Subject: tracked firefighting robot with nozzle, 20 a year

Hello,

We build special vehicles for city fire brigades. They need a remote-controlled tracked robot that carries a water nozzle into tunnels, car parks and warehouses where a crew cannot stand. The fire engine feeds it through hoses. We expect to build 20 a year.

Water: at least 2,000 l/min and a 50 m throw, with 10.5 bar at the robot's inlets and surges to 16 bar. It takes two 63 mm instantaneous hoses to BS 336 on a G2 1/2 feed. The nozzle unit bolts to a DN65 PN16 flange (four 18 mm holes on 145 mm), so brigades can exchange it. Aim: 25 degrees to each side, and from 5 degrees below level to 80 above. The spray must go from a straight jet to a 90 degree fog. On level ground the robot must stand unaided at full jet, whatever the aim, with its hoses taut.

Driving: 3.5 km/h, 1,900 N of hose drag on the level, 20 degree ramps without water, and drops off kerbs. If it gets stuck it must haul itself free with 5 kN over 10 m.

It must pass an 850 mm doorway, fit a van bay 1.5 m long and 1.5 m high, and weigh no more than 500 kg. It has to work for two hours without fouling the air, and be ready again at the scene within ten minutes. It gets hosed down and stands near flames: IP65. If the radio link fails or someone hits a stop, the drives and the water must stop.

This is a premium product; reliability comes before price. We are a sheet-metal and machining shop. At this number we cannot pay for casting patterns or moulds, and we have no machine that could bore a finished chassis.

Regards

## Design

**What the jet and the street ask**

I size for 2,400 l/min, a fifth above the request. That is 40 kg/s at about 37 m/s, so the recoil is 1.5 kN. I take 1.6 kN, the value at 9.6 bar, where the controller shuts the water. The other cases are 1,900 N of hose drag, 16 bar in the waterway, and a kerb landing. For the landing I take four times the weight on one roller: 4 × 406 × 9.81 = 16 kN.

**Standing, driving and aiming**

1. **The robot is heavy on purpose.** It tips about the rear idlers, 633 mm behind its middle and 616 mm behind its centre of mass.
   - At the lowest aim, -10 degrees, the jet takes 1,600 × (0.985 × 0.924 + 0.174 × 0.541) = 1,610 N m.
   - A 250 kg machine holds only 250 × 9.81 × 0.616 = 1,510 N m and goes over. Outriggers would stop it advancing with water on.
   - At 406 kg it holds 406 × 9.81 × 0.616 = 2,450 N m.

2. **The hoses pull low.** The inlets lie 205 mm above the ground, and the collecting head is screwed to a bar between the hull's tails. Taut hoses then add 1,900 × 0.205 = 390 N m, 2,000 in all. Inlets at the height of the feed pipe, 638 mm, would add 1,210 N m and tip it. The tracks are long for the same reason. With the idlers 525 mm behind the middle, on belts three links shorter, it would hold 2,060 N m against 1,970, under 5 % to spare; as it stands it keeps 18 %. The price is a robot 1,403 mm long that is harder to turn. On the spot, at a friction coefficient of 0.6, that takes 0.6 × 3,983 × 1.073 / 4 = 640 N m. The continuous rating gives 2,100 × 0.285 = 600, so it draws briefly on the peak.

3. **The nozzle's line crosses both aiming axes.** The plain layout is a bend, a swivel and an elbow. It puts the nozzle 100 + 124 + 100 = 324 mm beside the pan axis, and the recoil would twist the pan with 520 N m. Instead a 65 × 3 pipe loops out sideways and comes back, so the recoil turns neither axis. The drives carry only weight and friction.

4. **Pan and tilt use the same swivel.**
   - Two 16014 bearings stand 39 mm apart. The worst load is at the tilt: 1,600 × 175 / 39 + 800 = 8.0 kN, against 25 kN static.
   - At 16 bar the water pushes with 1.6 × 3,630 mm² = 5.8 kN along the axis, against 6.25 kN. Running water adds 40 kg/s × 14.6 m/s = 0.6 kN as it turns the corner, but the valve then holds 9 bar, so the two make 3.9. If a surge outruns the valve, they grow with the pressure at the inlets, to 3.9 × 16 / 10.5 = 5.9 kN.
   - A 55-tooth bronze wheel runs on a single-start worm. Its lead angle is under 5 degrees, so it holds the aim without a brake.
   - The gearmotor gives 2.5 N m × 55 at about 44 % efficiency, or 60 N m. The nozzle needs about 16 (8 kg at 0.2 m). Speed is 110 / 55 = 2 rpm, or 12 degrees a second.
   - A lug between two pins stops each axis 2 degrees beyond its controlled range.

5. **The track motors lie across the nose, back to back.** Inside the sprockets there is no room: the housing is 204 mm across and the sprocket 194. In the open, the fluted barrel also sheds heat.
   - Each motor gives 3.3 N m through a 35:1 reducer, 108 N m after losses.
   - The sprocket moves 9 × 72 = 648 mm of belt a turn, an effective radius of 103 mm. Two drives pull 2 × 108 / 0.103 = 2,100 N, at 3,600 / 35 × 0.648 = 67 m/min, or 4.0 km/h.
   - The output shaft has its own two 6207 bearings in a bell, so belt tension bypasses the reducer.

6. **The welded hull is never bored.** Housing and bell centre on each other. The hull's ears are only clamped between them, with 134 mm holes round a 130 mm pilot. A shim of 0.5 to 2.5 mm a side takes up the welded width.

7. **Kerb loads go through a bolted frame.** The roller's load acts 57 mm from the root of its 30 mm axle seat: 16 kN × 57 mm gives 344 MPa, which calls for tempered 42CrMo4 (yield about 650). The 1 mm fillet roughly doubles that at the surface, so repeated drops need a fatigue calculation. The four axles a side clamp a 25 mm 6061 track frame to the 15 mm hull side. The frame is not welded, so it keeps its temper. I estimate 110 MPa at the nearby hull welds, which yield at 115.

**Water, energy and stopping**

8. **The feed valve fails shut.** A bought pilot-operated valve holds 9 bar downstream and closes in 3 s without current. The closing is slow to spare the hoses.

9. **The nozzle regulates itself.** A sprung baffle opens by up to 4.5 mm as pressure rises. An electric cylinder slides the toothed sleeve 30 mm, from jet to fog. The body is 6061.

10. **Two battery packs enter from the sides.** An engine would foul the air. One pack would weigh 52 kg; two weigh 26 each. They hold 2 × 48 × 50 = 4.8 kWh. Each slides on ramped runners into a blind-mate dock. Its door is screwed to its front, adds about 2 kg, and is held by four hand knobs. At 28 kg, over the usual 25 for one person, each needs a second handle.

11. **One stop chain halts drives and water.** Stop buttons, radio watchdog, brake-release handles and charging cap lie in series at a two-channel relay. It cuts the drives, lets the spring brakes close and shuts the valve. Cable-worked handles at the rear open the brakes for towing.

12. **A winch frees it.** Its 250 N m at 42 mm, the outside of the full drum, gives 6.0 kN, on 12 m of rope. The fairlead rollers suit a rope up to about 20 degrees off straight; at 30 degrees they reach their yield.

**Cables and hoses**

- Every exposed lead on the monitor and feed is a silicone cable in a glass fire sleeve.
- The monitor's three leads plug into the battery box's rear wall, so it lifts off with them once the trunk's clip on the pedestal is undone.
- One trunk is clipped to the pedestal and the pan pipe, and hangs free only between them.
- Each motor cable has a loop, so that its plug can be drawn.

**Making 20 a year without castings**

- Hull: 6061 plate, plasma- or laser-cut, with folded 5052 sheet, TIG-welded and powder-coated. Most holes are cut flat, before welding; the threads in knob bosses, roof bars and inlet bar are tapped after it.
- Monitor's waterway: 316 tube, mandrel-bent, with turned ends, welded and polished. The feed pipe below it is 316 too, but powder-coated.
- Gear cases: milled from 42 mm plate. The worm's bore breaks into the wheel chamber, and two reliefs remove the feather edges.
- Worm wheels: hobbed straight through. They have no throat, so each is run in on its worm.
- Rollers and idlers: turned from C45. Steel keeps the bearing seats tight when hot.
- Bought: belts, motors, reducers, brakes, bearings, valve, collecting head, winch, packs, cameras and all electronics but the control board.

**Order of assembly and service**

1. Weld, leak-test and coat the hull. Fit the tub's sockets while they can be reached.
2. Join both motors by the centre ring, slide the barrel between the ears, shim it, and add reducers and bells.
3. Fit track frames, axles and wheels, each sprocket together with its first roller. With the idlers 40 mm forward, wind on the belts, tension them and close the side plates.
4. Fit the electrics, then winch and fairlead. Lid, rails and nose cover go on, and come off, as one bonnet.
5. Bolt down the pedestal, hang the valve and collecting head, then fit and pressure-test the monitor.
6. Slide in the packs, home both axes and test every stop.

**Check against the brief**

The model that follows still lacks the ground-speed sensor, the packs' second handles, the fifth rollers or skids and the rubbing strips, which hold up its release.

| Target | Verdict |
|---|---|
| 850 mm doorway | Met: 759 over screw heads, about 775 with the monitor panned to its stop |
| 1.5 m long and high | Met: 1,403 (1,423 with the idlers fully back) and 1,338 |
| 500 kg | Met by estimate: 406; to be weighed |
| 2,000 l/min, 50 m, 90 degree fog | Sized for 2,400 l/min and 110 degrees; to be tested |
| Aim | Met: 30 degrees each way, -10 to 90 |
| Stands at full jet, hoses taut | Tipping on the level: met by estimate, 2,450 against 2,000 N m. Grip: missed when the hoses pull their full 1,900 N |
| 3.5 km/h | Met: 4.0 |
| 1,900 N hose drag | To be tested: the continuous rating leaves 200 N for rolling losses; if they take more, it needs a slower reducer, as the threefold peak is brief. Grip takes a friction coefficient of 0.48 |
| 20 degree ramp | Met: 1,360 of 2,100 N |
| Kerbs | Not shown: the hull welds are close to yield by estimate. Work out welds and axle fatigue, thicken frame or hull sides if need be, then test |
| 5 kN over 10 m | Met: 6.0 kN, 12 m |
| Two hours | Open: enough up to 2.4 kW average; 1.9 h at a constant 2.5 kW, the motors' rated output before losses. A mission's average is still to be worked out |
| Ready in ten minutes | To be tested |
| Surges to 16 bar | Swivel bearings: 5.9 of 6.25 kN at worst by estimate; bearings and waterway to be pressure-tested |
| Hose, feed and flange sizes | Met |
| IP65, stop functions | To be tested |
| Standing near flames | No proof yet: the heat reaching packs, cameras and belts must be calculated |
| Price | Not costed |

What stays open:

- On a ramp the lowest aim would tip it from 16 degrees at the latest with taut hoses. With its weight about 330 mm up, it then holds only 3,983 × (0.616 × 0.961 - 0.33 × 0.276) = 2,000 N m, and the slope adds part of the hoses' own weight to their 1,900 N. The controller therefore reads slope, aim and pressure, and lifts the nozzle or shuts the valve. It can't feel the hoses, so it always reckons with their full pull, slope included.
- Standing against the jet takes a friction coefficient of about 0.43, so on an oily floor it may slide. With the hoses' full pull it takes (1,576 + 1,900) / (3,983 - 278) = 0.94, and the robot slides back until they slacken. It needs a ground-speed sensor, so that the controller lifts the nozzle or shuts the valve as soon as it slides; still to be tried is whether one reads a creeping slide through spray, and how far the robot gets in the valve's 3 s. Weight alone won't hold it: at 500 kg it still takes 3,476 / (4,905 - 278) = 0.75. My question to the buyer: may the robot back up until its hoses lie slack before it opens the valve?
- The idlers have no recoil spring, so a stone in the belt loads the axles directly. If they can't bear that load, still to be calculated, springs must go between them and their tensioning screws.
- The long belts run free for 528 mm between last roller and idler, so a kerb's edge can touch the hull's sides there; a fifth roller or a skid must fill the gap. Their top runs pass 8 mm under the battery box, and a slack belt can slap against it, so it needs rubbing strips.

design.py (build123d, millimetres) builds the pieces and their assembly, and ends with product, the parts list, where each made piece names the folder of its shop programs. Its other words: bodies: what moves as one, the first standing still; joins: how the copies of a body hold; joints: a tree, each at 0 in the pose drawn; stops: copies that meet at the end of a range; couples: gears, screws, belts and cables; rolls: how it runs on the floor; springs: their two ends; cables: drawn only; order: each copy with the way it comes from, and how far; show: about six seconds of the product at work; along: threaded on before the wire is fixed; yearly: how many are made in a year; spec: the ratings, loads, sizes and flows of such a product; drives: what moves each axis; tools: tool points with their payload. Part 1 of 5:

FILE: design.py
"""Tracked firefighting robot with a remote water monitor. x to its left, y to its rear, z up."""
from functools import cache
from math import acos, asin, atan, atan2, cos, degrees, hypot, pi, radians, sin, tan
from typing import NamedTuple

from build123d import *


class Round(NamedTuple):
    """A turned form from z = 0 up. Steps are (diameter, length) or, for a cone, (diameter, length, end diameter);
    a bore step of diameter 0 is solid. Grooves and, in the bore, recesses are (diameter, from z, width), radii (diameter, z, radius).
    Reliefs are recesses with sloped flanks, which an O-ring slides over: (diameter, bore, middle z, width of the floor)."""
    outside: list
    bore: list = []
    grooves: list = []
    radii: list = []
    edge: float = 0.5
    recesses: list = []
    reliefs: list = []


def polar(r, angle):
    return r * cos(radians(angle)), r * sin(radians(angle))


def circle_of(d, count, first=0):
    return [polar(d / 2, first + k * 360 / count) for k in range(count)]


def grid(dx, dy, x=0, y=0):
    """The corners of a rectangle about (x, y); two points if one side is 0."""
    return [(x + i * dx / 2, y + j * dy / 2) for j in ((-1, 1) if dy else (0,)) for i in ((-1, 1) if dx else (0,))]


PITCH = {3: 0.5, 4: 0.7, 5: 0.8, 6: 1, 8: 1.25, 10: 1.5, 12: 1.75, 16: 2, 20: 2.5}  # ISO metric coarse
CLEAR = {3: 3.4, 4: 4.5, 5: 5.5, 6: 6.6, 8: 9, 10: 11, 12: 13.5, 16: 18, 20: 20.5}
GLAND_PITCH = 1.5
SEAL_RAMP = 2.5  # an O-ring is led in over this length, 1 a side: 22 degrees
G_D, G_PITCH = 75.184, 2.309  # G2 1/2, ISO 228
SIDES = (1, -1)  # left, right

# ---- Pose
PAN_NOW, TILT_NOW = 4, 50
PAN_LIMIT, TILT_LIMITS, SLEEVE_STROKE = 30, (-10, 90), 30
OVERRUN = 2  # from the controller's limits to the hard stops

# ---- Tracks; points in a side plane are (y, z)
TRACK_X, TRACK_W, LINKS = 285, 180, 41  # rubber track 180 x 72 x 41
CARCASS, LUG_H, CORD = 15, 18, 6
BELT_T = CARCASS + LUG_H
LUG_L, LUG_GAP, LUG_SLANT = 44, 12, 12
HORN_X, HORN_W, HORN_H = 21, 12, 20
WINDOW_W, WINDOW_L = 26, 40
SPROCKET_R, SPROCKET_T, SPROCKET_TEETH, TOOTH_H = 97, 15, 9, 12
ROLLER_R, IDLER_R, WHEEL_W, WHEEL_GROOVE = 50, 87, 130, 58
DRIVE_AT = (-520, 205)
ROLLERS_AT = [(y, BELT_T + ROLLER_R) for y in (-440, -235, -65, 105)]
IDLER_AT = (633, BELT_T + IDLER_R)  # so far back, the robot holds 2450 N m; jet and taut hoses take 2000
BELT_WHEELS = [(DRIVE_AT, SPROCKET_R), (ROLLERS_AT[0], ROLLER_R), (IDLER_AT, IDLER_R)]
TOP_SLOPE = atan2(DRIVE_AT[1] - IDLER_AT[1], IDLER_AT[0] - DRIVE_AT[0]) + asin((SPROCKET_R - IDLER_R) / hypot(IDLER_AT[0] - DRIVE_AT[0], IDLER_AT[1] - DRIVE_AT[1]))
CARRIER_Y = 60  # one more roller, behind the skirt, carries the middle of the top run
CARRIER_AT = (CARRIER_Y, DRIVE_AT[1] + (SPROCKET_R - ROLLER_R) / cos(TOP_SLOPE) - (CARRIER_Y - DRIVE_AT[0]) * tan(TOP_SLOPE))
WHEEL_X = TRACK_X - WHEEL_W / 2
WHEEL_RECESS = 8
WHEEL_BORE = [(61.98, 24), (44, 82), (61.98, 24)]  # two 6206 in N7 seats
ROLLER = Round([(2 * ROLLER_R, WHEEL_W)], WHEEL_BORE, [(2 * ROLLER_R - 46, (WHEEL_W - WHEEL_GROOVE) / 2, WHEEL_GROOVE)], edge=1)
# Idlers and rollers are steel, like their bearings' rings, so the seats stay 0.02 tight when hot; a deep groove and holes lighten the idler
IDLER = Round([(2 * IDLER_R, WHEEL_W)], WHEEL_BORE, [(64, (WHEEL_W - WHEEL_GROOVE) / 2, WHEEL_GROOVE)], edge=1)
IDLER_HOLES, IDLER_HOLE_D = circle_of(106, 8), 25
ROLLER_HOLES, ROLLER_HOLE_D = circle_of(81, 6), 8  # through the outer rim; they let mud out of the groove
AXLE_TAIL, AXLE_THREAD, AXLE_COLLAR, AXLE_WASHER, WHEEL_FLOAT = 55, 34, 44, (60, 6), 0.3
AXLE_SEAT, AXLE_SHOULDER, AXLE_FILLET = 30, 38, 1  # a 16 kN landing on one roller bends the seat's root with 340 MPa
WHEEL_SEAT = (AXLE_SEAT, WHEEL_W - 2 * WHEEL_RECESS + WHEEL_FLOAT)
# A track frame, clamped on each hull side by the four rollers' axles, spreads that landing's 1720 N m along the hull and up to the deck:
# 100 MPa in the frame and 140 in the side, which yield at 240, and under 110 at the welds, which yield at 115
TRACK_FRAME_T, TRACK_FRAME_HOLE, POST_ROOM = 25, 21, 32
TRACK_FRAME_FRONT, TRACK_FRAME_REAR = (-420, 275), (230, 215)  # its upper corners
AXLE = Round([(20, AXLE_TAIL + TRACK_FRAME_T), (AXLE_COLLAR, 4), (AXLE_COLLAR, 5, AXLE_SHOULDER), (AXLE_SHOULDER, 3), WHEEL_SEAT],
             radii=[(AXLE_SEAT, AXLE_TAIL + 37, AXLE_FILLET)])
IDLER_AXLE = AXLE._replace(outside=[(20, AXLE_TAIL), (AXLE_COLLAR, 25), (AXLE_COLLAR, 9, AXLE_SHOULDER), *AXLE.outside[-2:]])
AXLE_CAP = Round([(AXLE_SHOULDER, 2), (45, 4)], [(CLEAR[10], 6)])
TENSION_Y, TENSION_BLOCK, TENSION_SCREWS, TENSION_L, IDLER_SLOT = 545, (30, 54, 28), 34, 110, 23
IDLER_SLACK, IDLER_TAKE_UP = 40, 20  # forward, it frees 80 of belt to lift the horns over it; back, it takes up 40
TENSION_WINDOW, TENSION_WINDOW_AT = (52, 56), (500, 141)  # under the idler cover, for the spanner

SKIRT_X, SKIRT_T, SKIRT_GAP = 362, 10, 14
SKIRT_ARCH = [(-385, 20), (-385, 110), (-360, 186), (0, 166), (170, 92), (578, 58), (578, 20)]
SKIRT_WINDOWS = [[(-262, 204), (-226, 250), (-178, 200)], [(-198, 247), (-152, 200), (-110, 239)],
                 [(-126, 197), (-84, 237), (-48, 192)], [(-52, 234), (-20, 190), (16, 186), (16, 227)],
                 [(100, 148), (165, 120), (165, 207), (100, 215)]]
POSTS_AT, POST_D, POST_SPIGOT = [(-300, 215), (448, 160)], 40, 20
SPACER_L = SKIRT_X - WHEEL_X - WHEEL_RECESS - WHEEL_SEAT[1]
AXLE_SPACER = Round([(AXLE_SHOULDER, SPACER_L)], [(CLEAR[10], SPACER_L)])  # through it the skirt holds the outer end of idler and carrier
SPACER_WASHER = (20, 10.5, 2)  # ISO 7089 M10
HUB_COVER_D, HUB_COVER_SCREWS = 150, circle_of(128, 8, 22.5)
IDLER_COVER = [(313, 108), (553, 82), (553, 188), (313, 208)]
IDLER_COVER_SCREWS = [*((328, 122 + 24 * k) for k in range(4)), (398, 114), (398, 187), (488, 104), (488, 180), *((538, 98 + 19 * k) for k in range(5))]
SKIRT_HOLES, SKIRT_HOLE_D = [*grid(60, 68, *IDLER_AT), (-410, 215), (-420, 165)], 14
COVER_T = 3

# ---- Hull
TUB_X, SIDE_T = 170, 15
SIDE_X = TUB_X + SIDE_T
SIDE_LOW, EAR_R = 50, 86
EAR_BORE, EAR_HOLE = 134, 10  # both are clear of bell and screws, so the welded ears needn't be in line
TOW_AT, TOW_D = (708, 120), 30  # the tow bar also ties the hull's tails against the belts' pull
TUB_T, TUB_R, TUB_FRONT, TUB_LOW = 5, 8, -280, 130
DECK_Z, DECK_T, DECK_X, DECK_FRONT = 384, 12, 340, -590
DECK_LOW = DECK_Z - DECK_T
HATCH_Y, HATCH_SIZE = -92, (320, 280)
BOX_FRONT, BOX_REAR, BOX_LOW, BOX_TOP, BOX_X = 72, 422, 295, 590, 328
BOX_Y, BOX_DEPTH = (BOX_FRONT + BOX_REAR) / 2, BOX_REAR - BOX_FRONT
FLOOR_T, HOOD_T, HOOD_R, FRAME_T = 8, 5, 20, 12
FLOOR_Z = BOX_LOW + FLOOR_T
CABLE_WAY, ROOF_BAR = (70, 150), (25, 25, 480)
DOOR_Z, DOOR_SIZE, DOOR_T, DOOR_OPENING = 438, (330, 276), 8, (214, 241)
DOOR_RECESS, DOOR_RECESS_DEEP = [(-20, -70), (105, 15), (70, 100), (-85, 100), (-70, 0)], 3
KNOBS = grid(256, 156)
DOOR_PULLS = grid(304, 0)  # two of the knobs, screwed in here, jack the pack out of its dock
KNOB = Round([(8, 22), (16, 8), (34, 12)], radii=[(34, 42, 5)])
KNOB_THREAD, KEEPER = 16, (120, 34, 3)
PACK, PACK_SCREWS, RUNNER = (210, 238, 256), grid(160, 206), (20, 16, 240)
PACK_KEY_R, PACK_LEAD_IN = 30, 6  # its round shoulders fit the frame one way up only
PACK_HANDLE, HANDLE_AT = (112, 40, 24), 118  # a bar over a well in its top, above the centre of mass of pack and door
GUIDE, GUIDE_PLAY, RAMP = (10, 60, RUNNER[2]), 1, 30  # runners and guides are ramped at their mouths
TOP_RAIL, TOP_RAILS_AT = (20, 25, 2 * BOX_X), grid(0, 136, 0, BOX_Y)  # they keep a drawn pack from tipping
CATCH_X, CATCH_Z, CATCH_PIN, CATCH_GROOVE = 298, FLOOR_Z + GUIDE[1] / 2, 10, (12, 6, 228)  # a plunger in this groove stops the pack 180 out
GASKET_T, GASKET_FITTED = 2, 1.7  # solid rubber in the waterway
FOAM_T, FOAM_FITTED = 2.5, 1.6  # closed-cell EPDM under doors, lid and head plates, which close on metal stops
SQUEEZE, FOAM_SQUEEZE = (GASKET_T - GASKET_FITTED) / 2, (FOAM_T - FOAM_FITTED) / 2
SEALING_WASHERS, SEALING_T = {5: (10, 5.7), 6: (11, 6.7), 8: (14, 8.7)}, 1  # bonded seals, wherever a screw goes into a dry room
DOOR_X = BOX_X + FRAME_T + FOAM_FITTED
KNOB_BOSS, DOOR_GASKET_W = Round([(22, 12), (16, FRAME_T + FOAM_FITTED)]), 286
PLUG, DOCK, DOCK_SCREWS, DOCK_PLATE = (46, 30, 20), (58, 42, 28), grid(74, 0), (100, 108, 10)
DOCK_FLOOR, POLE, POLES, POLE_SHROUD = 10, (8, 24), grid(0, 14), 12  # each contact is a socket, 4 deep in its shroud
DOCK_X = DOOR_X - PACK[2] - PLUG[2] - DOCK_FLOOR

NOSE_Z, NOSE_T, NOSE_R, NOSE_KNEE, NOSE_REAR, BUMPER_ANGLE, BUMPER_L = 452, 3, 4, -562, -258, 62, 80
NOSE_LIP, NOSE_LIP_Y = 32, (-540, -275)
CHEEK_T = 10
CHEEK = [(-606, 372), (-564, 454), (-140, 477), (70, 474), (70, 338), (-60, 346), (-420, 366)]
CHEEK_SLOTS = [(-340, 412, 60), (-215, 428, 90), (-95, 440, 65), (-30, 420, 115)]  # y, z, angle
CHEEK_DECK_SCREWS = [(y, DECK_Z - DECK_T / 2) for y in range(-510, 41, 110)]
CHEEK_NOSE_SCREWS = [(y, NOSE_Z - 23) for y in range(-520, -294, 75)]
LAMP_X, LAMP, LAMP_FRONT = 248, (78, 50, 54), -560
LENS, LENS_AT = (LAMP[0] - 6, 4, LAMP[2] - 8), ((0, 3), 5)
LAMP_SCREWS = grid(50, 0, 0, LAMP[1] + 12)
FAIRLEAD_X, FAIRLEAD_Y, MOUTH_W = 112, -550, 250
FAIRLEAD_Z = (404, 433)
ROPE_Z = sum(FAIRLEAD_Z) / 2
FAIRLEAD_POST = Round([(26, 59)], [(CLEAR[8], 59)])
JOURNAL = (10, 7)
FAIRLEAD_ROLLER = Round([(9.8, 6), (20, 2 * FAIRLEAD_X - 27), (9.8, 6)])
WINCH_AT, WINCH_L, WINCH_D, WINCH_SCREWS = (-440, 468), 366, 110, grid(150, 140)
WINCH_FLUTES, WINCH_FLUTE = 14, (6, 8, 50)  # between the ribs of its motor and gear caps
ROPE_END = -572

BAY_X, BAY_FRONT, BAY_T, BAY_R, BAY_TOP = 318, -255, 4, 6, 492
RIM_T, RIM_W, LID_T = 8, 32, 6
LID_Y, LID_SIZE = (BAY_FRONT + BOX_FRONT) / 2, (2 * BAY_X, BOX_FRONT - BAY_FRONT)
LID_PLATE, LID_SHIFT = (LID_SIZE[0], LID_SIZE[1] - 7), (0, -3.5)  # clear of the weld behind it
LID_LOW = BAY_TOP + RIM_T + FOAM_FITTED
LID_Z = LID_LOW + LID_T
LID_SCREWS = grid(604, 287) + grid(200, 287) + grid(604, 0, 0, -40)
LID_STOP = (12, 6.4, FOAM_FITTED)  # washer ISO 7089 M6
STOPS_AT = grid(536, 0, 0, -70)
RAIL_D, RAIL_SPAN, RAIL_TOP, RAIL_FRONT_R, RAIL_REAR_R = 20, 235, 602, 130, 72
RAILS_AT = [(290, -350, 16), (250, -350, 33)]  # front foot, and how far the rail turns in
RAIL_COLLAR = Round([(34, 3), (34, 4, 26)], [(RAIL_D + 0.3, 7)], edge=0)  # it spreads a front foot's load on the nose cover
EYE_Y, EYE_HOOD, EYE_HOOD_T, EYE = -90, (100, 160, 88), 2, (60, 100, 64)
EYE_HOOD_SCREWS, EYE_SCREWS, EYE_LEAD = grid(124, 120), grid(0, 60, 0, -15), (0, -15)

# ---- Track drive
BARREL_D, NECK_D, HOUSING_X = 204, 168, 2
FLUTES, FLUTE_D, FLUTE_DEEP, FLUTE_SPAN = 12, 16, 4, (70, 120)
# The shim moves bell and output shaft by 1 either way: the shaft's end and collar stand 3 clear of the reducer, and the bell's pilot 3 short of its floor
SHIM_T = 1.5  # picked from 0.5 to 2.5, to fill what the welded ears leave beside the barrel
PILOT_D, NECK_X = 130, TUB_X - SHIM_T
RING_SEAT, RING_MOUTH, RING_PLAY = 180, 182, 0.15  # the screw holes lie in the wider mouth, which the seal passes untouched
HOUSING = Round([(BARREL_D, 136), (NECK_D, 32 - SHIM_T)],
                [(RING_MOUTH, 11.5), (RING_MOUTH, SEAL_RAMP, RING_SEAT), (RING_SEAT, 46), (150.04, 54), (140, 5), (42, 12), (32, 4), (118.04, 20),
                 (PILOT_D, 11.2 - SHIM_T), (PILOT_D, 1.8, PILOT_D + 2)], radii=[(BARREL_D, 136, 6)])
RING = Round([(RING_SEAT - RING_PLAY, 9), (RING_SEAT - RING_PLAY, 2, RING_MOUTH - RING_PLAY), (RING_MOUTH - RING_PLAY, 11), (196, 2 * HOUSING_X),
              (RING_MOUTH - RING_PLAY, 11), (RING_MOUTH - RING_PLAY, 2, RING_SEAT - RING_PLAY), (RING_SEAT - RING_PLAY, 9)],
             [(146, 48)], [(175.3, 3, 4), (175.3, 41, 4)])
RING_SCREW_X, RING_SCREW_ANGLES = 10, range(30, 360, 60)
PORT_X, PORT_FLAT, PORT_SEAT = 38, 100, 35  # the gland of the motor's cable
RELEASE_X, RELEASE_ANGLE, RELEASE_FLAT, RELEASE_SEAT = 34, -25, 101, 19  # the gland of the brake's release cable
SOCKET_AT, SOCKET_D, SOCKET_TAIL = (138, 190), 40, (54, 50)  # on the tub's front wall; how far out and up the cable leaves the angled plug
SHIELD_X, STATOR_X, WALL_X, REDUCER_X = 52, 70, 121, 137
STACK, END_WINDINGS = 38, (8, 4)
ROTOR_X = STATOR_X + END_WINDINGS[0]
SHIELD = Round([(179.88, 10), (56, 6)], [(32, 3.7), (42, 12.3)])  # its bearing floats
SHIELD_SCREWS, SHIELD_LEAD, BRAKE_SCREWS = circle_of(166, 4, 45), polar(64, 60), circle_of(90, 3, 90)
SHAFT_X, BRAKE_X, ENCODER_SCREWS = 24, 14, grid(0, 54)
MAGNET_X, ENCODER_MAGNET, HOLDER_SPIGOT = 15, (6, 3), (6, 8)
MAGNET_HOLDER = Round([(12, SHAFT_X - MAGNET_X), (HOLDER_SPIGOT[0] - 0.04, HOLDER_SPIGOT[1] - 0.5)], edge=0.3)  # brass: it keeps the magnet 6 clear of all steel
ROTOR_SEAT, OUTPUT_SEAT = 20.01, 35.01  # 20 k5 and 35 k6
BRAKE_SEAT_L, BRAKE_HUB_L, BRAKE_RING_T = 26, 22, 1.2  # the brake's hub lies between the shaft's step and a circlip
BRAKE_HUB_AT = BRAKE_SEAT_L - BRAKE_HUB_L
BRAKE_GROOVE = (18, BRAKE_HUB_AT - 1.3, 1.3)  # for DIN 471 19 x 1.2
ROTOR_SHAFT = Round([(19, BRAKE_SEAT_L), (ROTOR_SEAT, 18), (26, 10), (39.96, STACK), (48, 3), (26, 2), (ROTOR_SEAT, 18), (19, 20)],
                    grooves=[BRAKE_GROOVE])
SMALL_KEY, SMALL_KEYS_AT = (6, 6, 14), (13, 125)  # DIN 6885
REDUCER_L, REDUCER_RATIO, REDUCER_SCREWS = 65, 35, circle_of(102, 6)
BELL_X, BELL_SCREWS = 160, circle_of(153, 6, 30)
BELL = Round([(PILOT_D - 0.05, SIDE_X - BELL_X), (NECK_D, 12), (132, 17), (92, 60)], [(120, 45), (71.98, 20), (62, 22), (71.98, 27)], [(126.85, 1.5, 2.65)])  # two 6207, N7
OUTPUT_X, OUTPUT_BEARINGS_X, RACE_X, HUB_X = 164, (208, 247), 264, TRACK_X - SPROCKET_T / 2
OUTPUT_SHAFT = Round([(OUTPUT_SEAT, 41), (46, 3), (OUTPUT_SEAT, 110)])
BIG_KEY, BIG_KEYS_AT = (10, 8, 36), (20, 134)  # DIN 6885
OUTPUT_SPACER = Round([(44, 22)], [(35.2, 22)])
SEAL_RACE = Round([(46, 2, 50), (50, HUB_X - RACE_X - 2)], [(38.1, 2.65), (35.1, HUB_X - RACE_X - 2.65)], edge=0.3)  # its O-ring shuts the way in along the hub's key
HUB = Round([(60, SPROCKET_T), (110, 12), (60, 15.5)], [(35.04, 42.5)])
HUB_SCREWS = circle_of(88, 6, 30)
HUB_CAP = Round([(50, 6)], [(CLEAR[12], 6)])

# ---- Pedestal and feed
PAN_Y = 250
BASE_SIZE, BASE_T = (480, 296), 6
BASE_Z = BOX_TOP + BASE_T
BASE_ROWS, BASE_HOLES = grid(0, 250), grid(440, 0) + grid(160, 0)
BASE_SCREWS = [(x, y) for _, y in BASE_ROWS for x, _ in BASE_HOLES]
PEDESTAL_Z, PEDESTAL_TOP, PEDESTAL_FOOT, PEDESTAL_T, PEDESTAL_R = 705, (236, 110), (372, 154), 4, 5
FEED_D, FEED_WALL, FEED_R = 76.1, 3, 63  # DN65 pipe with short elbows, DIN 2605
FEED_TOP, DROP_Y, SADDLE_Y = 701, 540, 388  # the feed drops behind the battery box
FEED_L = DROP_Y - PAN_Y - 2 * FEED_R
FEED_Z = FEED_TOP - FEED_R
FEED_BORE = FEED_D - 2 * FEED_WALL
FLANGE_D, FLANGE_T, FLANGE_HOLES = 185, 16, circle_of(145, 4, 45)  # DN65 PN16
FLANGE_Z = 762
STAND_FLANGE = Round([(FEED_D, PEDESTAL_Z - FEED_TOP), (84, FLANGE_Z - FLANGE_T - PEDESTAL_Z), (FLANGE_D, FLANGE_T)], [(FEED_BORE, FLANGE_Z - FEED_TOP)])
INLET_SOCKET = Round([(FEED_D, 10), (90, 40), (G_D, 22)], [(FEED_BORE, 40), (63, 32)], [(72, 50, 4)])
SENSOR_AT = 30  # downstream of the valve; it reads 9 bar when the nozzle has its 8
G_NUT, G_ENGAGED = (96, 34), 20  # a swivel nut on G2 1/2
G_SOCKET = G_ENGAGED + GASKET_FITTED
# The water works the valve's piston. Its pilot holds the outlet at 9 bar whatever the pump gives, up to 16; without current it shuts in 3 s
VALVE_SEAT, VALVE_LIFT, VALVE_PISTON = 190, 30, (72, 62)
VALVE = Round([G_NUT, (84, 6), (84, 32, 130), (130, 100), (130, 33, 84), (84, 20), (G_D, 22)],
              [(G_D, G_SOCKET), (63, 42 - G_SOCKET), (63, 34, 116), (116, 94), (116, VALVE_SEAT - 170, 88), (63, 247 - VALVE_SEAT)], edge=1)
SOLENOID, SOLENOID_X, PILOT_BLOCK, PILOT_AT = (36, 45), -90, (56, 44, 60), 110
# Two hoses share the flow. They pull low, and through the collecting head's ears on a bar between the hull's tails, not on the pipe
INLETS_X, INLET_Z, INLET_L, CHEST = (-58, 58), 205, 61, (90, 84)  # the chest's height and depth
INLET_BAR, INLET_BAR_Z, INLET_BAR_SCREWS, CHEST_EAR = (2 * TUB_X, 40, 25), 195, grid(250, 0), (280, 40, 12)
# The trunk is clipped to the pedestal and to a boss on the pan pipe, and hangs free only between them
TRUNK_D, CLIP_D, CLIP_W, CLIP_T, CLIP_ARM = 12, 18, 15, 2, 16  # DIN 3016
PEDESTAL_CLIP, CLIP_BOSS, CLIP_BOSS_Z = (102, 20), Round([(16, 36)]), 932

# ---- Monitor
PIPE_D, PIPE_WALL, PIPE_R = 65, 3, 100
PIPE_BORE = PIPE_D - 2 * PIPE_WALL
PAN_Z, LOOP_Z, LOOP_X, LOOP_DROP = 856, 1047, -246, 38
TILT_Y, TILT_Z = -2 * PIPE_R * cos(radians(LOOP_DROP)), LOOP_Z - 2 * PIPE_R * sin(radians(LOOP_DROP))
TILT_X, TILT_CLOCK = -175, 9
# The swivel, for pan and tilt alike
CASE_D, CASE_T, CASE_BORE, CASE_BOSS = 140, 42, 118, (45, 128)
SWIVEL_IN, TAIL_IN, SWIVEL_OUT, WHEEL_HALF = -68, -59, 56, 13
CASE_GROOVE, TAIL_SEAT, WORM_SEAT = CASE_BORE - 3.15, 70.01, 15.01  # 70 k5 and 15 k5
CASE_LEAD_IN, CASE_LEAD_ANGLE = 1, 30  # for the case seals, at both mouths
CASE_RELIEF, CASE_RELIEFS_AT = (32, 24), grid(0, 44, 47)  # they blunt the two wedges where the worm's bore runs into the wheel chamber
# Two 16014 (C0 25 kN, 6.25 kN along the axis) bear 7.5 kN from the recoil and 3.6 kN from 10 bar, or 5.8 kN from 16 bar
BEARING_D, BEARING_W, SEAL_BORE, COLLAR_D = 110, 13, 68, 78
# Between the two water seals a leak runs out, and not into the gears; the holes open into a relief that is wider than a free seal
WEEP_AT, WEEP_D = -46.5, 3
SWIVEL_BODY = Round([(PIPE_D, 4), (PIPE_D, 4, 82), (82, 20), (112, 9), (CASE_D, 10), (CASE_BORE - 0.05, 8)],
                    [(PIPE_BORE, 8), (SEAL_BORE, 25), (SEAL_BORE, SEAL_RAMP, SEAL_BORE + 2), (72, 2.5), (100, 3.8), (BEARING_D, BEARING_W + 0.2)],
                    [(CASE_GROOVE, 50, 2.65)],
                    reliefs=[(SEAL_BORE + 2, SEAL_BORE, WEEP_AT - SWIVEL_IN, WEEP_D + 1)])  # the 100 bore is room for the circlip's lugs
TAIL = Round([(SEAL_BORE - 0.4, 27), (TAIL_SEAT, 58), (COLLAR_D, 24), (PIPE_D, 6)], [(PIPE_BORE, SWIVEL_OUT - TAIL_IN)],
             [(63, 2.5, 4), (63, 18.5, 4), (67, 30.35, 2.65), (COLLAR_D - 2.8, 91, 2.65)])
SWIVEL_COVER = Round([(CASE_BORE - 0.05, 8), (CASE_D, 10), (118, 9)],
                     [(BEARING_D, BEARING_W), (100, 1), (COLLAR_D + 0.3, 13 - SEAL_RAMP), (COLLAR_D + 0.3, SEAL_RAMP, COLLAR_D + 2)], [(CASE_GROOVE, 2.35, 2.65)])
COVER_RIM, COVER_TOP = 31, 40
# A lug on each tail swings between two pins in the cover; its width sets the travel
STOP_PIN, STOP_R, STOP_ANGLE, STOP_DEEP = (10, 16), 49, 70, 8
STOP_PINS = [polar(STOP_R, 180 + s * STOP_ANGLE) for s in SIDES]
LUG_AT, LUG_T, LUG_R = 41, 6, 56
TRAVELS = [(-PAN_LIMIT - OVERRUN - PAN_NOW, PAN_LIMIT + OVERRUN - PAN_NOW), (TILT_LIMITS[0] - OVERRUN - TILT_NOW, TILT_LIMITS[1] + OVERRUN - TILT_NOW)]
SWIVEL_SCREWS = [polar(64.5, a) for a in range(60, 360, 60)]
WHEEL_KEY = (8, 5, 22)  # DIN 6885-3, the low form
MODULE, WHEEL_TEETH, WORM_D, PRESSURE_ANGLE, BACKLASH = 2, 55, 24, 20, 0.3
LEAD_ANGLE = degrees(asin(MODULE / WORM_D))
LEAD = pi * MODULE / cos(radians(LEAD_ANGLE))
WHEEL_D = WHEEL_TEETH * LEAD / pi
CENTRES = (WHEEL_D + WORM_D) / 2
# The wheel is hobbed straight through, without a throat, and run in on its worm: 0.02 of bedding brings 60 N m down to 450 MPa
WHEEL_BLANK = Round([(COLLAR_D, 1), (WHEEL_D + 2 * MODULE, 2 * WHEEL_HALF - 2), (COLLAR_D, 1)], [(70.05, 2 * WHEEL_HALF)], edge=0.3)
WORM_ROOT, WORM_THREAD, WORM_MID, WORM_BEARING = WORM_D - 2.5 * MODULE, 40, 100, 51
WORM = Round([(12, 40), (WORM_SEAT, 9), (WORM_ROOT - 0.5, 31), (WORM_D + 2 * MODULE, WORM_THREAD), (WORM_ROOT - 0.5, 31), (WORM_SEAT, 12)])
WORM_SLOT = (3, 8)
MOTOR_SCREWS = circle_of(45, 4, 45)
CAN_BORE, CAN_MOUTH, CAN_PLAY = 68, 70, 0.1  # the screw holes lie in the wider mouth, which the seal passes untouched
MOTOR_SEAT, MOTOR_RECESS = 16, (58, 5)  # from the gear case to the gearmotor, which is sunk in its flange
MOTOR_FLANGE = Round([(31.95, 4), (74, 2), (CAN_MOUTH - CAN_PLAY, 9), (CAN_MOUTH - CAN_PLAY, 2, CAN_BORE - CAN_PLAY), (CAN_BORE - CAN_PLAY, 8)],
                     [(24, MOTOR_SEAT - 6), (22.04, 10), MOTOR_RECESS], [(64.8, 20.5, 2.65)])
CAN = Round([(74, 190)], [(CAN_MOUTH, 9.5), (CAN_MOUTH, SEAL_RAMP, CAN_BORE), (CAN_BORE, 9), (60, 143), (0, 26)], radii=[(74, 190, 24)])
CAN_SCREW_Z, CAN_GLAND_Z, CAN_FLAT, CAN_SEAT = 5, 40, 36, 19
WORM_FLOAT = 0.2
WORM_CAP = Round([(31.95, 4 - WORM_FLOAT), (58, 6)], [(24, 2 - WORM_FLOAT), (22, 5), (12.4, 3)], edge=0.3)
HAND_WHEEL = Round([(30, 12), (120, 12)], [(12.05, 24)], radii=[(120, 12, 5), (120, 24, 5)])
HAND_WHEEL_HOLES = circle_of(72, 5)
HAND_KNOB = Round([(30, 12), (50, 12)], [(12.05, 24)], radii=[(50, 12, 3), (50, 24, 5)])
KNOB_FLUTES, KNOB_FLUTE_D = circle_of(54, 6, 30), 14
HAND_AT, HAND_SCREW_Z = 76, 6
WORM_FLAT_AT = WORM_MID - HAND_AT - HAND_SCREW_Z
SENSOR_SCREWS, MAGNET_Z = grid(0, 18, 52, 0), 43.5
MONITOR_FLANGE = Round([(FLANGE_D, FLANGE_T), (76, 3, PIPE_D), (PIPE_D, PAN_Z + SWIVEL_IN - FLANGE_Z - GASKET_FITTED - FLANGE_T - 3)],
                       [(FEED_BORE, 16, PIPE_BORE), (PIPE_BORE, PAN_Z + SWIVEL_IN - FLANGE_Z - GASKET_FITTED - 16)])

# The nozzle; stations count from the tilt axis
OUTLET_AT, BODY_AT, SPIDER_AT, SLEEVE_AT = 105, 122, 275, 250
OUTLET = Round([(PIPE_D, 8), (84, 7), (G_D, 22)], [(PIPE_BORE, 37)], [(72, 15, 4)])
G_LENGTH = 18  # behind the socket's thread an undercut of the full diameter takes the outlet's tip and the washer
GUIDE_BAND = (80.05, 77, 5.6)  # PTFE: the sleeve slides on two of them, and its one O-ring is squeezed 10 %
NOZZLE_BODY = Round([(88, 14), (94, 22), (79.7, 163)], [(G_D, G_SOCKET), (68, 168 - G_SOCKET), (60, 27), (60, 4, 68)],
                    [(74.7, 178, 4), (GUIDE_BAND[1], 132, 6), (GUIDE_BAND[1], 188, 6)],
                    recesses=[(71, SPIDER_AT - BODY_AT - 2.65, 2.65)])
# Forward, the sleeve's barrel turns the sheet of water into a straight jet; drawn back, it frees a fog cone of 110 degrees
SLEEVE = Round([(88, 25), (94, 60), (94, 13, 124), (124, 12)], [(80.1, 102), (80.1, 8, 104)])
FOG_TEETH, FOG_SLOT = 24, (6, 5)
SPIDER = Round([(67.9, 15)], [(14.1, 15)])  # between a shoulder and a circlip
SPIDER_HUB, SPIDER_RIM, SPIDER_ARM = 32, 60, 6
# The gap opens from 470 to 1250 mm2, for 2400 l/min at 8 bar; the spider takes 1 bar of that, so the jet leaves at 37 m/s with 1500 N of recoil
BAFFLE_LIFT, BAFFLE_THREAD = 4.5, 28  # the thread catches while the spring is free
BAFFLE_AT = SPIDER_AT - BAFFLE_LIFT - BAFFLE_THREAD
BAFFLE = Round([(10, BAFFLE_THREAD), (14, 15 + BAFFLE_LIFT), (22, 20), (22, 13, 66), (66, 12)], [], [(8, BAFFLE_THREAD - 3, 3)],
               [(66, BAFFLE_THREAD + BAFFLE_LIFT + 60, 9)])
BAFFLE_PIN_HOLES = grid(30, 0)  # for a pin spanner
# 60 N/mm: 1140 N shut and 1410 N at full lift. The running water presses on 2600 mm2 of the shut baffle and on 2130 of the open one,
# so it lifts from 4.4 bar in the throat and is wide open at 6.6
SPRING_WIRE, SPRING_D, SPRING_COILS, SPRING_FREE, SPRING_FITTED = 6.5, 36, 10, 115, 96
SPRING_SHIM = (32, 22, 2)  # DIN 988, picked from 0 to 4 on the flow bench: 0.3 bar a millimetre
SEAT_HEX = (17, 10)  # for a socket spanner
SPRING_SEAT = Round([(20, SEAT_HEX[1]), (20, 12, SPRING_D), (SPRING_D, 4), (20.5, SPRING_FITTED + SPRING_SHIM[2] - BAFFLE_LIFT)])
YOKE_T, YOKE_D, YOKE_BORE, YOKE_EAR, CYLINDER_DROP = 12, 108, 88.1, 26, 78
YOKES_AT, CYLINDER, CYLINDER_SCREWS = (124, 263), (64, 50, 94), grid(30, 0)

# The camera head
HEAD_X, HEAD_SIZE, HEAD_L, HEAD_WALL, HEAD_R, HEAD_PLATE = -146, 220, 96, 4, 10, 5
FOOT, FOOT_X, FOOT_SCREWS, HEAD_BACK = (130, 56, 8), -170, grid(100, 38), 12
HEAD_Z = LOOP_Z + PIPE_D / 2 + FOOT[2] + HEAD_SIZE / 2
HEAD_POSTS = grid(HEAD_SIZE - 2 * HEAD_R, HEAD_SIZE - 2 * HEAD_R)
HEAD_POST = Round([(2 * (HEAD_R - HEAD_WALL), HEAD_L + 2 * FOAM_FITTED)])
ZOOM_AT, ZOOM_WINDOW, THERMAL_AT, THERMAL_WINDOW = (-25, 62), (110, 56), (66, 62), 40
HEAD_GLANDS = [(58, -75, 20), (20, -75, 12), (-20, -75, 12), (-58, -75, 12)]  # trunk, cylinder, home sensor, tilt motor
ZOOM, THERMAL, VIDEO, VIDEO_AT = (56, 76, 72), (44, 66, 72), (36, 76, 56), (-78, 58)
ANTENNA_AT, ANTENNA_L = (-25, HEAD_SIZE / 2, HEAD_L / 2), 30  # upright on the roof, its ground plane: it radiates all round
JUNCTION, JUNCTION_AT = (150, 62, 44), (0, -15)

# ---- Electrics. A unit's size is (width, length, height)
TRAY_Z, TRAY_SIZE, TRAY_T, TRAY_SCREWS = 155, (304, 256), 5, grid(276, 236)
TRAY_BOSS = Round([(22, TRAY_Z - TUB_LOW - TUB_T)])
CONTROLLER, CONTROLLERS_AT = (104, 130, 60), grid(124, 0, 0, -55)
CONTACTOR, CONTACTOR_AT = (90, 76, 60), (0, 72)
FUSE, FUSE_AT = (40, 96, 40), (-98, 76)
CONVERTER, CONVERTER_AT = (56, 96, 34), (92, 76)
BOARD, BOARD_R, BOARD_AT, BOARD_SCREWS, BOARD_LIFT = (110, 160, 1.6), 3, (228, -120), grid(100, 150) + grid(100, 0), 8
RADIO, RADIO_AT = (80, 110, 36), (-235, -18)
RELAY, RELAY_AT = (104, 90, 46), (-225, -165)
INCLINOMETER, INCLINOMETER_AT = (44, 68, 20), (255, 2)
BAY_GLANDS = [(LAMP_X - 40, 420, 16), (40 - LAMP_X, 420, 16), (-130, 420, 20)]
ISOLATOR_D, ISOLATOR_SCREWS, ISOLATOR_X = 60, grid(60, 60), 140  # beside the valve, where a hand reaches it
TUB_GLANDS = [(10, 160), (-8, 262), (0, 345)]  # left and right brake release, floor camera
# Pulled and twisted, a handle holds its brake open for towing, and its switch breaks the stop chain. It is drawn at rest, as one piece
RELEASES_AT, RELEASE_THREAD = [(s * 120, 262) for s in SIDES], 20
BOX_PASS_Z, ISOLATOR_Z, REAR_PORT_Z = 440, 380, 500
# x and thread of what stands in the battery box's rear wall; the monitor's three leads are plugged in here
REAR_PORTS = {"trunk": (66, 20), "vent": (0, 12), "pressure": (-55, 12), "valve": (SOLENOID_X, 12), "pan": (-160, 12), "home": (-200, 12), "charge": (150, 25)}
PLUG_TAIL = (33, 35)  # how far out and up a lead leaves its angled plug
WHIP_AT, WHIP_L = (-262, 380), 86  # a quarter wave on the roof, which is its ground plane, clear of monitor and hoses
FLOOR_EYE, FLOOR_EYE_Y, FLOOR_EYE_SCREWS = (56, 50, 36), -556, grid(36, 0)  # under the nose, it sees the ground that the winch hides from the other


# ---------------------------------------------------------------- features
UP, DOWN = (Align.CENTER, Align.CENTER, Align.MIN), (Align.CENTER, Align.CENTER, Align.MAX)


def length(form):
    return sum(step[1] for step in form.outside)


def chain(steps):
    """The corners (radius, z) of a row of steps."""
    points, z = [], 0
    for d, long, *cone in steps:
        points += [(d / 2, z), ((cone[0] if cone else d) / 2, z + long)]
        z = round(z + long, 4)
    points = [(round(r, 4), round(z, 4)) for r, z in points]
    return [p for k, p in enumerate(points) if k == 0 or p != points[k - 1]]


def half_section(form):
    """The sketch of a turned form, with its lead-in chamfers and radii."""
    inner = chain(form.bore or [(0, length(form))])
    solid = [k for k, (r, z) in enumerate(inner) if r == 0]
    points = chain(form.outside) + inner[:solid[0] + 1][::-1] if solid and solid[0] else chain(form.outside) + inner[::-1]
    if solid and solid[0]:
        points.insert(len(chain(form.outside)), (0, length(form)))
    rounded = {(d / 2, z): r for d, z, r in form.radii}
    corners = []
    for a, b, c in zip(points[-1:] + points, points, points[1:] + points[:1]):
        u, v = Vector(b) - Vector(a), Vector(c) - Vector(b)
        if b[0] > 0 and b not in rounded and u.cross(v).Z > 0 and abs(u.dot(v)) < 1e-6 and min(u.length, v.length) > 2.4 * form.edge > 0:
            corners.append(b)
    with BuildSketch() as section:
        Polygon(*points, align=None)
        near = lambda p: section.vertices().sort_by_distance(p)[0]
        if corners:
            chamfer([near(p) for p in corners], form.edge)
        for p, r in rounded.items():
            fillet(near(p), r)
    return section.sketch


def turned(form):
    revolve(Plane.XZ * half_section(form), Axis.Z)
    for d, z, width in form.grooves:
        with BuildSketch() as groove:
            with Locations((d / 2, z)):
                Rectangle(100, width, align=(Align.MIN, Align.MIN))
        revolve(Plane.XZ * groove.sketch, Axis.Z, mode=Mode.SUBTRACT)
    for d, z, width in form.recesses:
        rod(d, z, z + width, mode=Mode.SUBTRACT)
    for d, bore, z, width in form.reliefs:
        flank = [(bore / 2 - 1, width / 2 + SEAL_RAMP), (bore / 2, width / 2 + SEAL_RAMP), (d / 2, width / 2)]
        revolve(Plane.XZ * outline([(r, z - h) for r, h in flank] + [(r, z + h) for r, h in flank[::-1]]), Axis.Z, mode=Mode.SUBTRACT)


def spots(points, plane=Plane.XY):
    return [plane.location * Pos(*p) for p in points]


def level(z):
    return Plane.XY.offset(z)


def under(z=0):
    """A face that looks down; x is kept."""
    return Plane((0, 0, z), (1, 0, 0), (0, 0, -1))


def radial(r, z, angle):
    """A place on a round face, looking outward."""
    return Plane((*polar(r, angle), z), (0, 0, 1), (*polar(1, angle), 0)).location


def drilled(places, d, depth, point=False):
    with Locations(*places):
        Cylinder(d / 2, depth, align=DOWN, mode=Mode.SUBTRACT)
        if point:
            with Locations((0, 0, -depth)):
                Cone(0, d / 2, 0.3 * d, align=DOWN, mode=Mode.SUBTRACT)


def tapped(places, size, depth):
    """Blind threads, drilled three pitches deeper."""
    drilled(places, size, depth)
    drilled(places, round(size - PITCH[size] + 0.001, 1), depth + 3 * PITCH[size], point=True)


def threaded(places, size, depth, pitch=None):
    """Threads right through a wall; coarse unless a pitch is given."""
    drilled(places, size, depth)


def slab(size, r=0, at=(0, 0), z=0, mode=Mode.ADD):
    """A rectangular pad or pocket (length, width, height) with round corners."""
    with BuildSketch(level(z)) as pad:
        with Locations(at):
            RectangleRounded(size[0], size[1], r) if r else Rectangle(size[0], size[1])
    extrude(pad.sketch, size[2], mode=mode)


def rod(d, z0, z1, at=(0, 0), mode=Mode.ADD):
    with Locations((*at, z0)):
        Cylinder(d / 2, z1 - z0, align=UP, mode=mode)


def outline(points, r=0):
    with BuildSketch() as shape:
        turning = sum(a[0] * b[1] - a[1] * b[0] for a, b in zip(points, points[1:] + points[:1]))
        Polygon(*(points if turning > 0 else points[::-1]), align=None)
        if r:
            fillet(shape.vertices(), r)
    return shape.sketch


def runs(wheels, more=0):
    """The straight runs of a band laid anticlockwise round wheels (centre, radius)."""
    out = []
    for (a, ra), (b, rb) in zip(wheels, wheels[1:] + wheels[:1]):
        gap = Vector(b) - Vector(a)
        normal = Vector(polar(1, degrees(atan2(gap.Y, gap.X) - acos((ra - rb) / gap.length))))
        out.append((Vector(a) + normal * (ra + more), Vector(b) + normal * (rb + more)))
    return out


def band(wheels, more=0):
    """The area inside such a band."""
    straight = runs(wheels, more)
    with BuildSketch() as area:
        with BuildLine():
            for (a, b), (c, _) in zip(straight, straight[1:] + straight[:1]):
                Line(a, b)
                TangentArc(b, c, tangent=b - a)
        make_face()
    return area.sketch


def flange(origin, outward, angle, t, r, width, shape, base=Plane.XY):
    """An edge flange of sheet t thick, bent up (or down) with inner radius r at an edge of the base's underside.
    shape is its straight length, or its outline. Gives the plane of the flange's underside."""
    edge = base.location * Plane(origin, Vector(outward).cross(Vector(0, 0, 1)), (0, 0, 1)).location
    centre = t + r if angle > 0 else -r
    hinge = Plane(edge * Pos(0, 0, centre))
    revolve(Plane(edge * Rot(90, 0, 0)) * outline([(-width / 2, 0), (width / 2, 0), (width / 2, t), (-width / 2, t)]),
            Axis(hinge.origin, hinge.x_dir * (1 if angle > 0 else -1)), abs(angle))
    leaf = Plane(hinge.location * Rot(angle, 0, 0) * Pos(0, 0, -centre))
    points = shape if isinstance(shape, list) else [(-width / 2, 0), (width / 2, 0), (width / 2, shape), (-width / 2, shape)]
    extrude(leaf * outline(points), t, dir=leaf.z_dir)
    return leaf


def window(plane, size, r, at, depth):
    with BuildSketch(plane) as opening:
        with Locations(at):
            RectangleRounded(*size, r)
    extrude(opening.sketch, depth, both=True, mode=Mode.SUBTRACT)


def key_depth(key):
    """Depth of the seat in the shaft, DIN 6885."""
    return {6: 3.5, 8: 3.1, 10: 5}[key[0]]


def key_place(key, d, z, angle=0):
    return radial(d / 2 - key_depth(key), z, angle)


def key_seat(key, d, z, angle=0):
    with BuildSketch(Plane(key_place(key, d, z, angle))) as seat:
        SlotOverall(key[2], key[0])
    extrude(seat.sketch, key[1], mode=Mode.SUBTRACT)


def keyway_top(key, d):
    return d / 2 - key_depth(key) + key[1] + 0.3


def keyway(key, d, z0, z1):
    top = keyway_top(key, d)
    slab((top, key[0], z1 - z0), at=(top / 2, 0), z=z0, mode=Mode.SUBTRACT)


def pipe(path, start):
    with BuildSketch(start) as section:
        Circle(PIPE_D / 2)
        Circle(PIPE_BORE / 2, mode=Mode.SUBTRACT)
    sweep(section.sketch, path)


def simple(form):
    with BuildPart() as piece:
        turned(form)
    return piece.part


# ---------------------------------------------------------------- hull
def motor_lead(side):
    """x and z of a drive's socket in the tub's front wall."""
    return side * SOCKET_AT[0], SOCKET_AT[1]


def shifted(points, by):
    return [(x + by[0], y + by[1]) for x, y in points]


def idler_slot(wide):
    with BuildSketch() as slot:
        with Locations((IDLER_AT[0] + (IDLER_TAKE_UP - IDLER_SLACK) / 2, IDLER_AT[1])):
            SlotCenterToCenter(IDLER_SLACK + IDLER_TAKE_UP, wide)
    return slot.sketch


def make_hull_side():
    ear = Vector(DRIVE_AT) + Vector(-EAR_R, 0)
    with BuildPart() as piece:
        extrude(outline([(ear.X, ear.Y), (-490, SIDE_LOW), (588, SIDE_LOW), (738, 90), (738, 150), (BOX_REAR + 20, BOX_LOW - 30), (BOX_REAR, BOX_LOW),
                         (BOX_FRONT, BOX_LOW), (BOX_FRONT, DECK_LOW), (DECK_FRONT + 30, DECK_LOW)]), SIDE_T)
        rod(2 * EAR_R + 2, 0, SIDE_T, DRIVE_AT)
        top = level(SIDE_T)
        drilled(spots([DRIVE_AT], top), EAR_BORE, SIDE_T)
        drilled(spots(shifted(BELL_SCREWS, DRIVE_AT), top), EAR_HOLE, SIDE_T)
        drilled(spots(ROLLERS_AT, top), CLEAR[20], SIDE_T)
        drilled(spots([*POSTS_AT, CARRIER_AT], top), POST_SPIGOT + 0.5, SIDE_T)
        threaded(spots(grid(0, TENSION_SCREWS, TENSION_Y, IDLER_AT[1]), top), 8, SIDE_T)
        with BuildSketch():
            add(idler_slot(IDLER_SLOT))
        extrude(amount=SIDE_T, mode=Mode.SUBTRACT)
    return piece.part


def make_tow_bar():
    return simple(Round([(TOW_D, 2 * TUB_X)], edge=0))


def make_inlet_bar():
    """Welded between the hull's tails; z points to the rear."""
    with BuildPart() as piece:
        slab(INLET_BAR)
        threaded(spots(INLET_BAR_SCREWS, level(INLET_BAR[2])), 10, INLET_BAR[2])
    return piece.part


def make_tub():
    """Origin under the front wall's outer face."""
    bend, long = TUB_T + TUB_R, BOX_REAR - TUB_FRONT
    with BuildPart() as piece:
        slab((2 * TUB_X, long - 2 * bend, TUB_T), at=(0, long / 2))
        flange((0, bend), (0, -1), 90, TUB_T, TUB_R, 2 * TUB_X, DECK_LOW - TUB_LOW - bend)
        flange((0, long - bend), (0, 1), 90, TUB_T, TUB_R, 2 * TUB_X, BOX_LOW - TUB_LOW - bend)
        drilled(spots([(x, z - TUB_LOW) for x, z in map(motor_lead, SIDES)], Plane.XZ), SOCKET_D + 0.5, TUB_T)
        threaded(spots([(x, z - TUB_LOW) for x, z in TUB_GLANDS], Plane.XZ), 12, TUB_T, GLAND_PITCH)
        threaded([Plane((x, long, z - TUB_LOW), z_dir=(0, 1, 0)).location for x, z in RELEASES_AT], RELEASE_THREAD, TUB_T, GLAND_PITCH)
    return piece.part


def unit_screws(size):
    """A unit's two foot holes, beyond the ends of its case."""
    return grid(0, size[1] - 12)

BAY_UNITS = [(RADIO, RADIO_AT), (RELAY, RELAY_AT), (INCLINOMETER, INCLINOMETER_AT)]
BAY_UNIT_SCREWS = [(x + at[0], y + at[1]) for size, at in BAY_UNITS for x, y in unit_screws(size)]


def make_deck():
    top = level(DECK_T)
    with BuildPart() as piece:
        slab((2 * DECK_X, BOX_FRONT - DECK_FRONT, DECK_T), at=(0, (BOX_FRONT + DECK_FRONT) / 2))
        slab((*HATCH_SIZE, DECK_T), 20, (0, HATCH_Y), mode=Mode.SUBTRACT)
        threaded(spots(shifted(WINCH_SCREWS, (0, WINCH_AT[0])), top), 10, DECK_T)
        threaded(spots(grid(2 * FAIRLEAD_X, 0, 0, FAIRLEAD_Y), top), 8, DECK_T)
        drilled(spots(shifted(FLOOR_EYE_SCREWS, (0, FLOOR_EYE_Y)), top), CLEAR[5], DECK_T)
        threaded(spots([p for s in SIDES for p in shifted(LAMP_SCREWS, (s * LAMP_X, LAMP_FRONT))], top), 5, DECK_T)
        tapped(spots(shifted(BOARD_SCREWS, BOARD_AT), top), 3, 7.5)
        tapped(spots(BAY_UNIT_SCREWS, top), 4, 6.5)
        for s in SIDES:
            tapped([Plane((s * DECK_X, y, DECK_T / 2), z_dir=(s, 0, 0)).location for y, _ in CHEEK_DECK_SCREWS], 6, 12)
    return piece.part


def make_box_floor():
    with BuildPart() as piece:
        slab((2 * BOX_X, BOX_DEPTH, FLOOR_T))
        slab((*CABLE_WAY, FLOOR_T), 20, mode=Mode.SUBTRACT)
    return piece.part


def make_box_hood():
    """Origin under the middle of its roof."""
    bend, roof = HOOD_T + HOOD_R, BOX_TOP - HOOD_T
    top = level(HOOD_T)
    with BuildPart() as piece:
        slab((2 * BOX_X, BOX_DEPTH - 2 * bend, HOOD_T))
        for way in (-1, 1):
            flange((0, way * (BOX_DEPTH / 2 - bend)), (0, way), -90, HOOD_T, HOOD_R, 2 * BOX_X, BOX_TOP - FLOOR_Z - bend)
        drilled(spots(shifted(BASE_SCREWS, (0, PAN_Y - BOX_Y)), top), CLEAR[8], HOOD_T)
        threaded(spots(shifted([WHIP_AT], (0, -BOX_Y)), top), 12, HOOD_T, GLAND_PITCH)
        front, rear = Plane.XZ.offset(BOX_DEPTH / 2), Plane((0, BOX_DEPTH / 2, 0), (-1, 0, 0), (0, 1, 0))
        drilled(spots([(0, BOX_PASS_Z - roof)], front), 50, HOOD_T)
        drilled(spots([(-ISOLATOR_X, ISOLATOR_Z - roof)], rear), ISOLATOR_D + 1, HOOD_T)
        threaded(spots(shifted(ISOLATOR_SCREWS, (-ISOLATOR_X, ISOLATOR_Z - roof)), rear), 5, HOOD_T)
        for x, size in REAR_PORTS.values():
            threaded(spots([(-x, REAR_PORT_Z - roof)], rear), size, HOOD_T, GLAND_PITCH)
        threaded(spots(grid(2 * CATCH_X, 0, 0, CATCH_Z - roof), rear), 16, HOOD_T, GLAND_PITCH)
    return piece.part


def make_roof_bar():
    """Seal-welded under the roof; its blind threads take the base plate's screws."""
    wide, high, long = ROOF_BAR
    with BuildPart() as piece:
        slab((long, wide, high))
        tapped(spots(BASE_HOLES, level(high)), 8, 16)
    return piece.part


def make_dock_plate():
    """Origin behind the middle of the battery's plug."""
    wide, high, t = DOCK_PLATE
    with BuildPart() as piece:
        slab(DOCK_PLATE, at=(0, FLOOR_Z - ISOLATOR_Z + high / 2))
        drilled([level(t).location], 30, t)
        threaded(spots(DOCK_SCREWS, level(t)), 5, t)
    return piece.part


def make_knob_boss():
    """Blind, and seal-welded from inside; its end is the door's stop."""
    with BuildPart() as piece:
        turned(KNOB_BOSS)
        tapped([level(length(KNOB_BOSS)).location], 8, KNOB_THREAD)
    return piece.part


def pack_section(size, r, shoulder):
    with BuildSketch() as section:
        Rectangle(*size)
        fillet(section.vertices().group_by(Axis.Y)[-1], shoulder)
        fillet(section.vertices().group_by(Axis.Y)[0], r)
    return section.sketch


def door_opening():
    return pack_section(DOOR_OPENING, 6, PACK_KEY_R)


def make_box_frame():
    """Origin in the middle of the door's opening."""
    high = BOX_TOP - BOX_LOW
    with BuildPart() as piece:
        with BuildSketch() as plate:
            with Locations((0, BOX_LOW + high / 2 - DOOR_Z)):
                Rectangle(BOX_DEPTH, high)
            fillet(plate.vertices().group_by(Axis.Y)[-1], HOOD_T + HOOD_R)
            add(door_opening(), mode=Mode.SUBTRACT)
        extrude(amount=FRAME_T)
        drilled(spots(KNOBS, level(FRAME_T)), KNOB_BOSS.outside[1][0] + 0.5, FRAME_T)
    return piece.part


def make_battery_runner():
    """Its outer end, at +x, is a ramp."""
    wide, high, long = RUNNER
    with BuildPart() as piece:
        slab((long, wide, high))
        extrude(Plane.XZ * outline([(long / 2, 0), (long / 2, high), (long / 2 - high / tan(radians(RAMP)), high)]), wide, both=True, mode=Mode.SUBTRACT)
    return piece.part


def make_battery_guide():
    """It stands on edge beside the pack, which it faces with its underside; its mouth, at +x, is flared."""
    t, high, long = GUIDE
    with BuildPart() as piece:
        slab((long, high, t))
        extrude(Plane.XZ * outline([(long / 2, 0), (long / 2, t), (long / 2 - t / tan(radians(RAMP)), 0)]), high, both=True, mode=Mode.SUBTRACT)
        drilled(spots([(CATCH_X - BOX_X + long / 2, 0)], level(t)), CATCH_PIN + 1, t)
    return piece.part


def make_battery_rail():
    wide, high, long = TOP_RAIL
    with BuildPart() as piece:
        slab((long, wide, high))
    return piece.part


def make_door():
    with BuildPart() as piece:
        slab((*DOOR_SIZE, DOOR_T), 16)
        extrude(level(DOOR_T) * outline(DOOR_RECESS, 10), -DOOR_RECESS_DEEP, mode=Mode.SUBTRACT)
        drilled(spots(KNOBS, level(DOOR_T)), CLEAR[8], DOOR_T)
        drilled(spots(PACK_SCREWS, level(DOOR_T)), CLEAR[6], DOOR_T)
        threaded(spots(DOOR_PULLS, level(DOOR_T)), 8, DOOR_T)
    return piece.part


def gasket(size, opening, holes, d, r=10, at=(0, 0)):
    """Foam, self-adhesive on one side."""
    with BuildPart() as piece:
        slab((*size, FOAM_T), r, at)
        slab((*opening, FOAM_T), 6, mode=Mode.SUBTRACT)
        if holes:
            drilled(spots(holes, level(FOAM_T)), d, FOAM_T)
    return piece.part


def make_door_gasket():
    return gasket((DOOR_GASKET_W, DOOR_SIZE[1]), DOOR_OPENING, KNOBS, KNOB_BOSS.outside[1][0] + 0.5, 16)


def make_knob():
    return simple(KNOB)
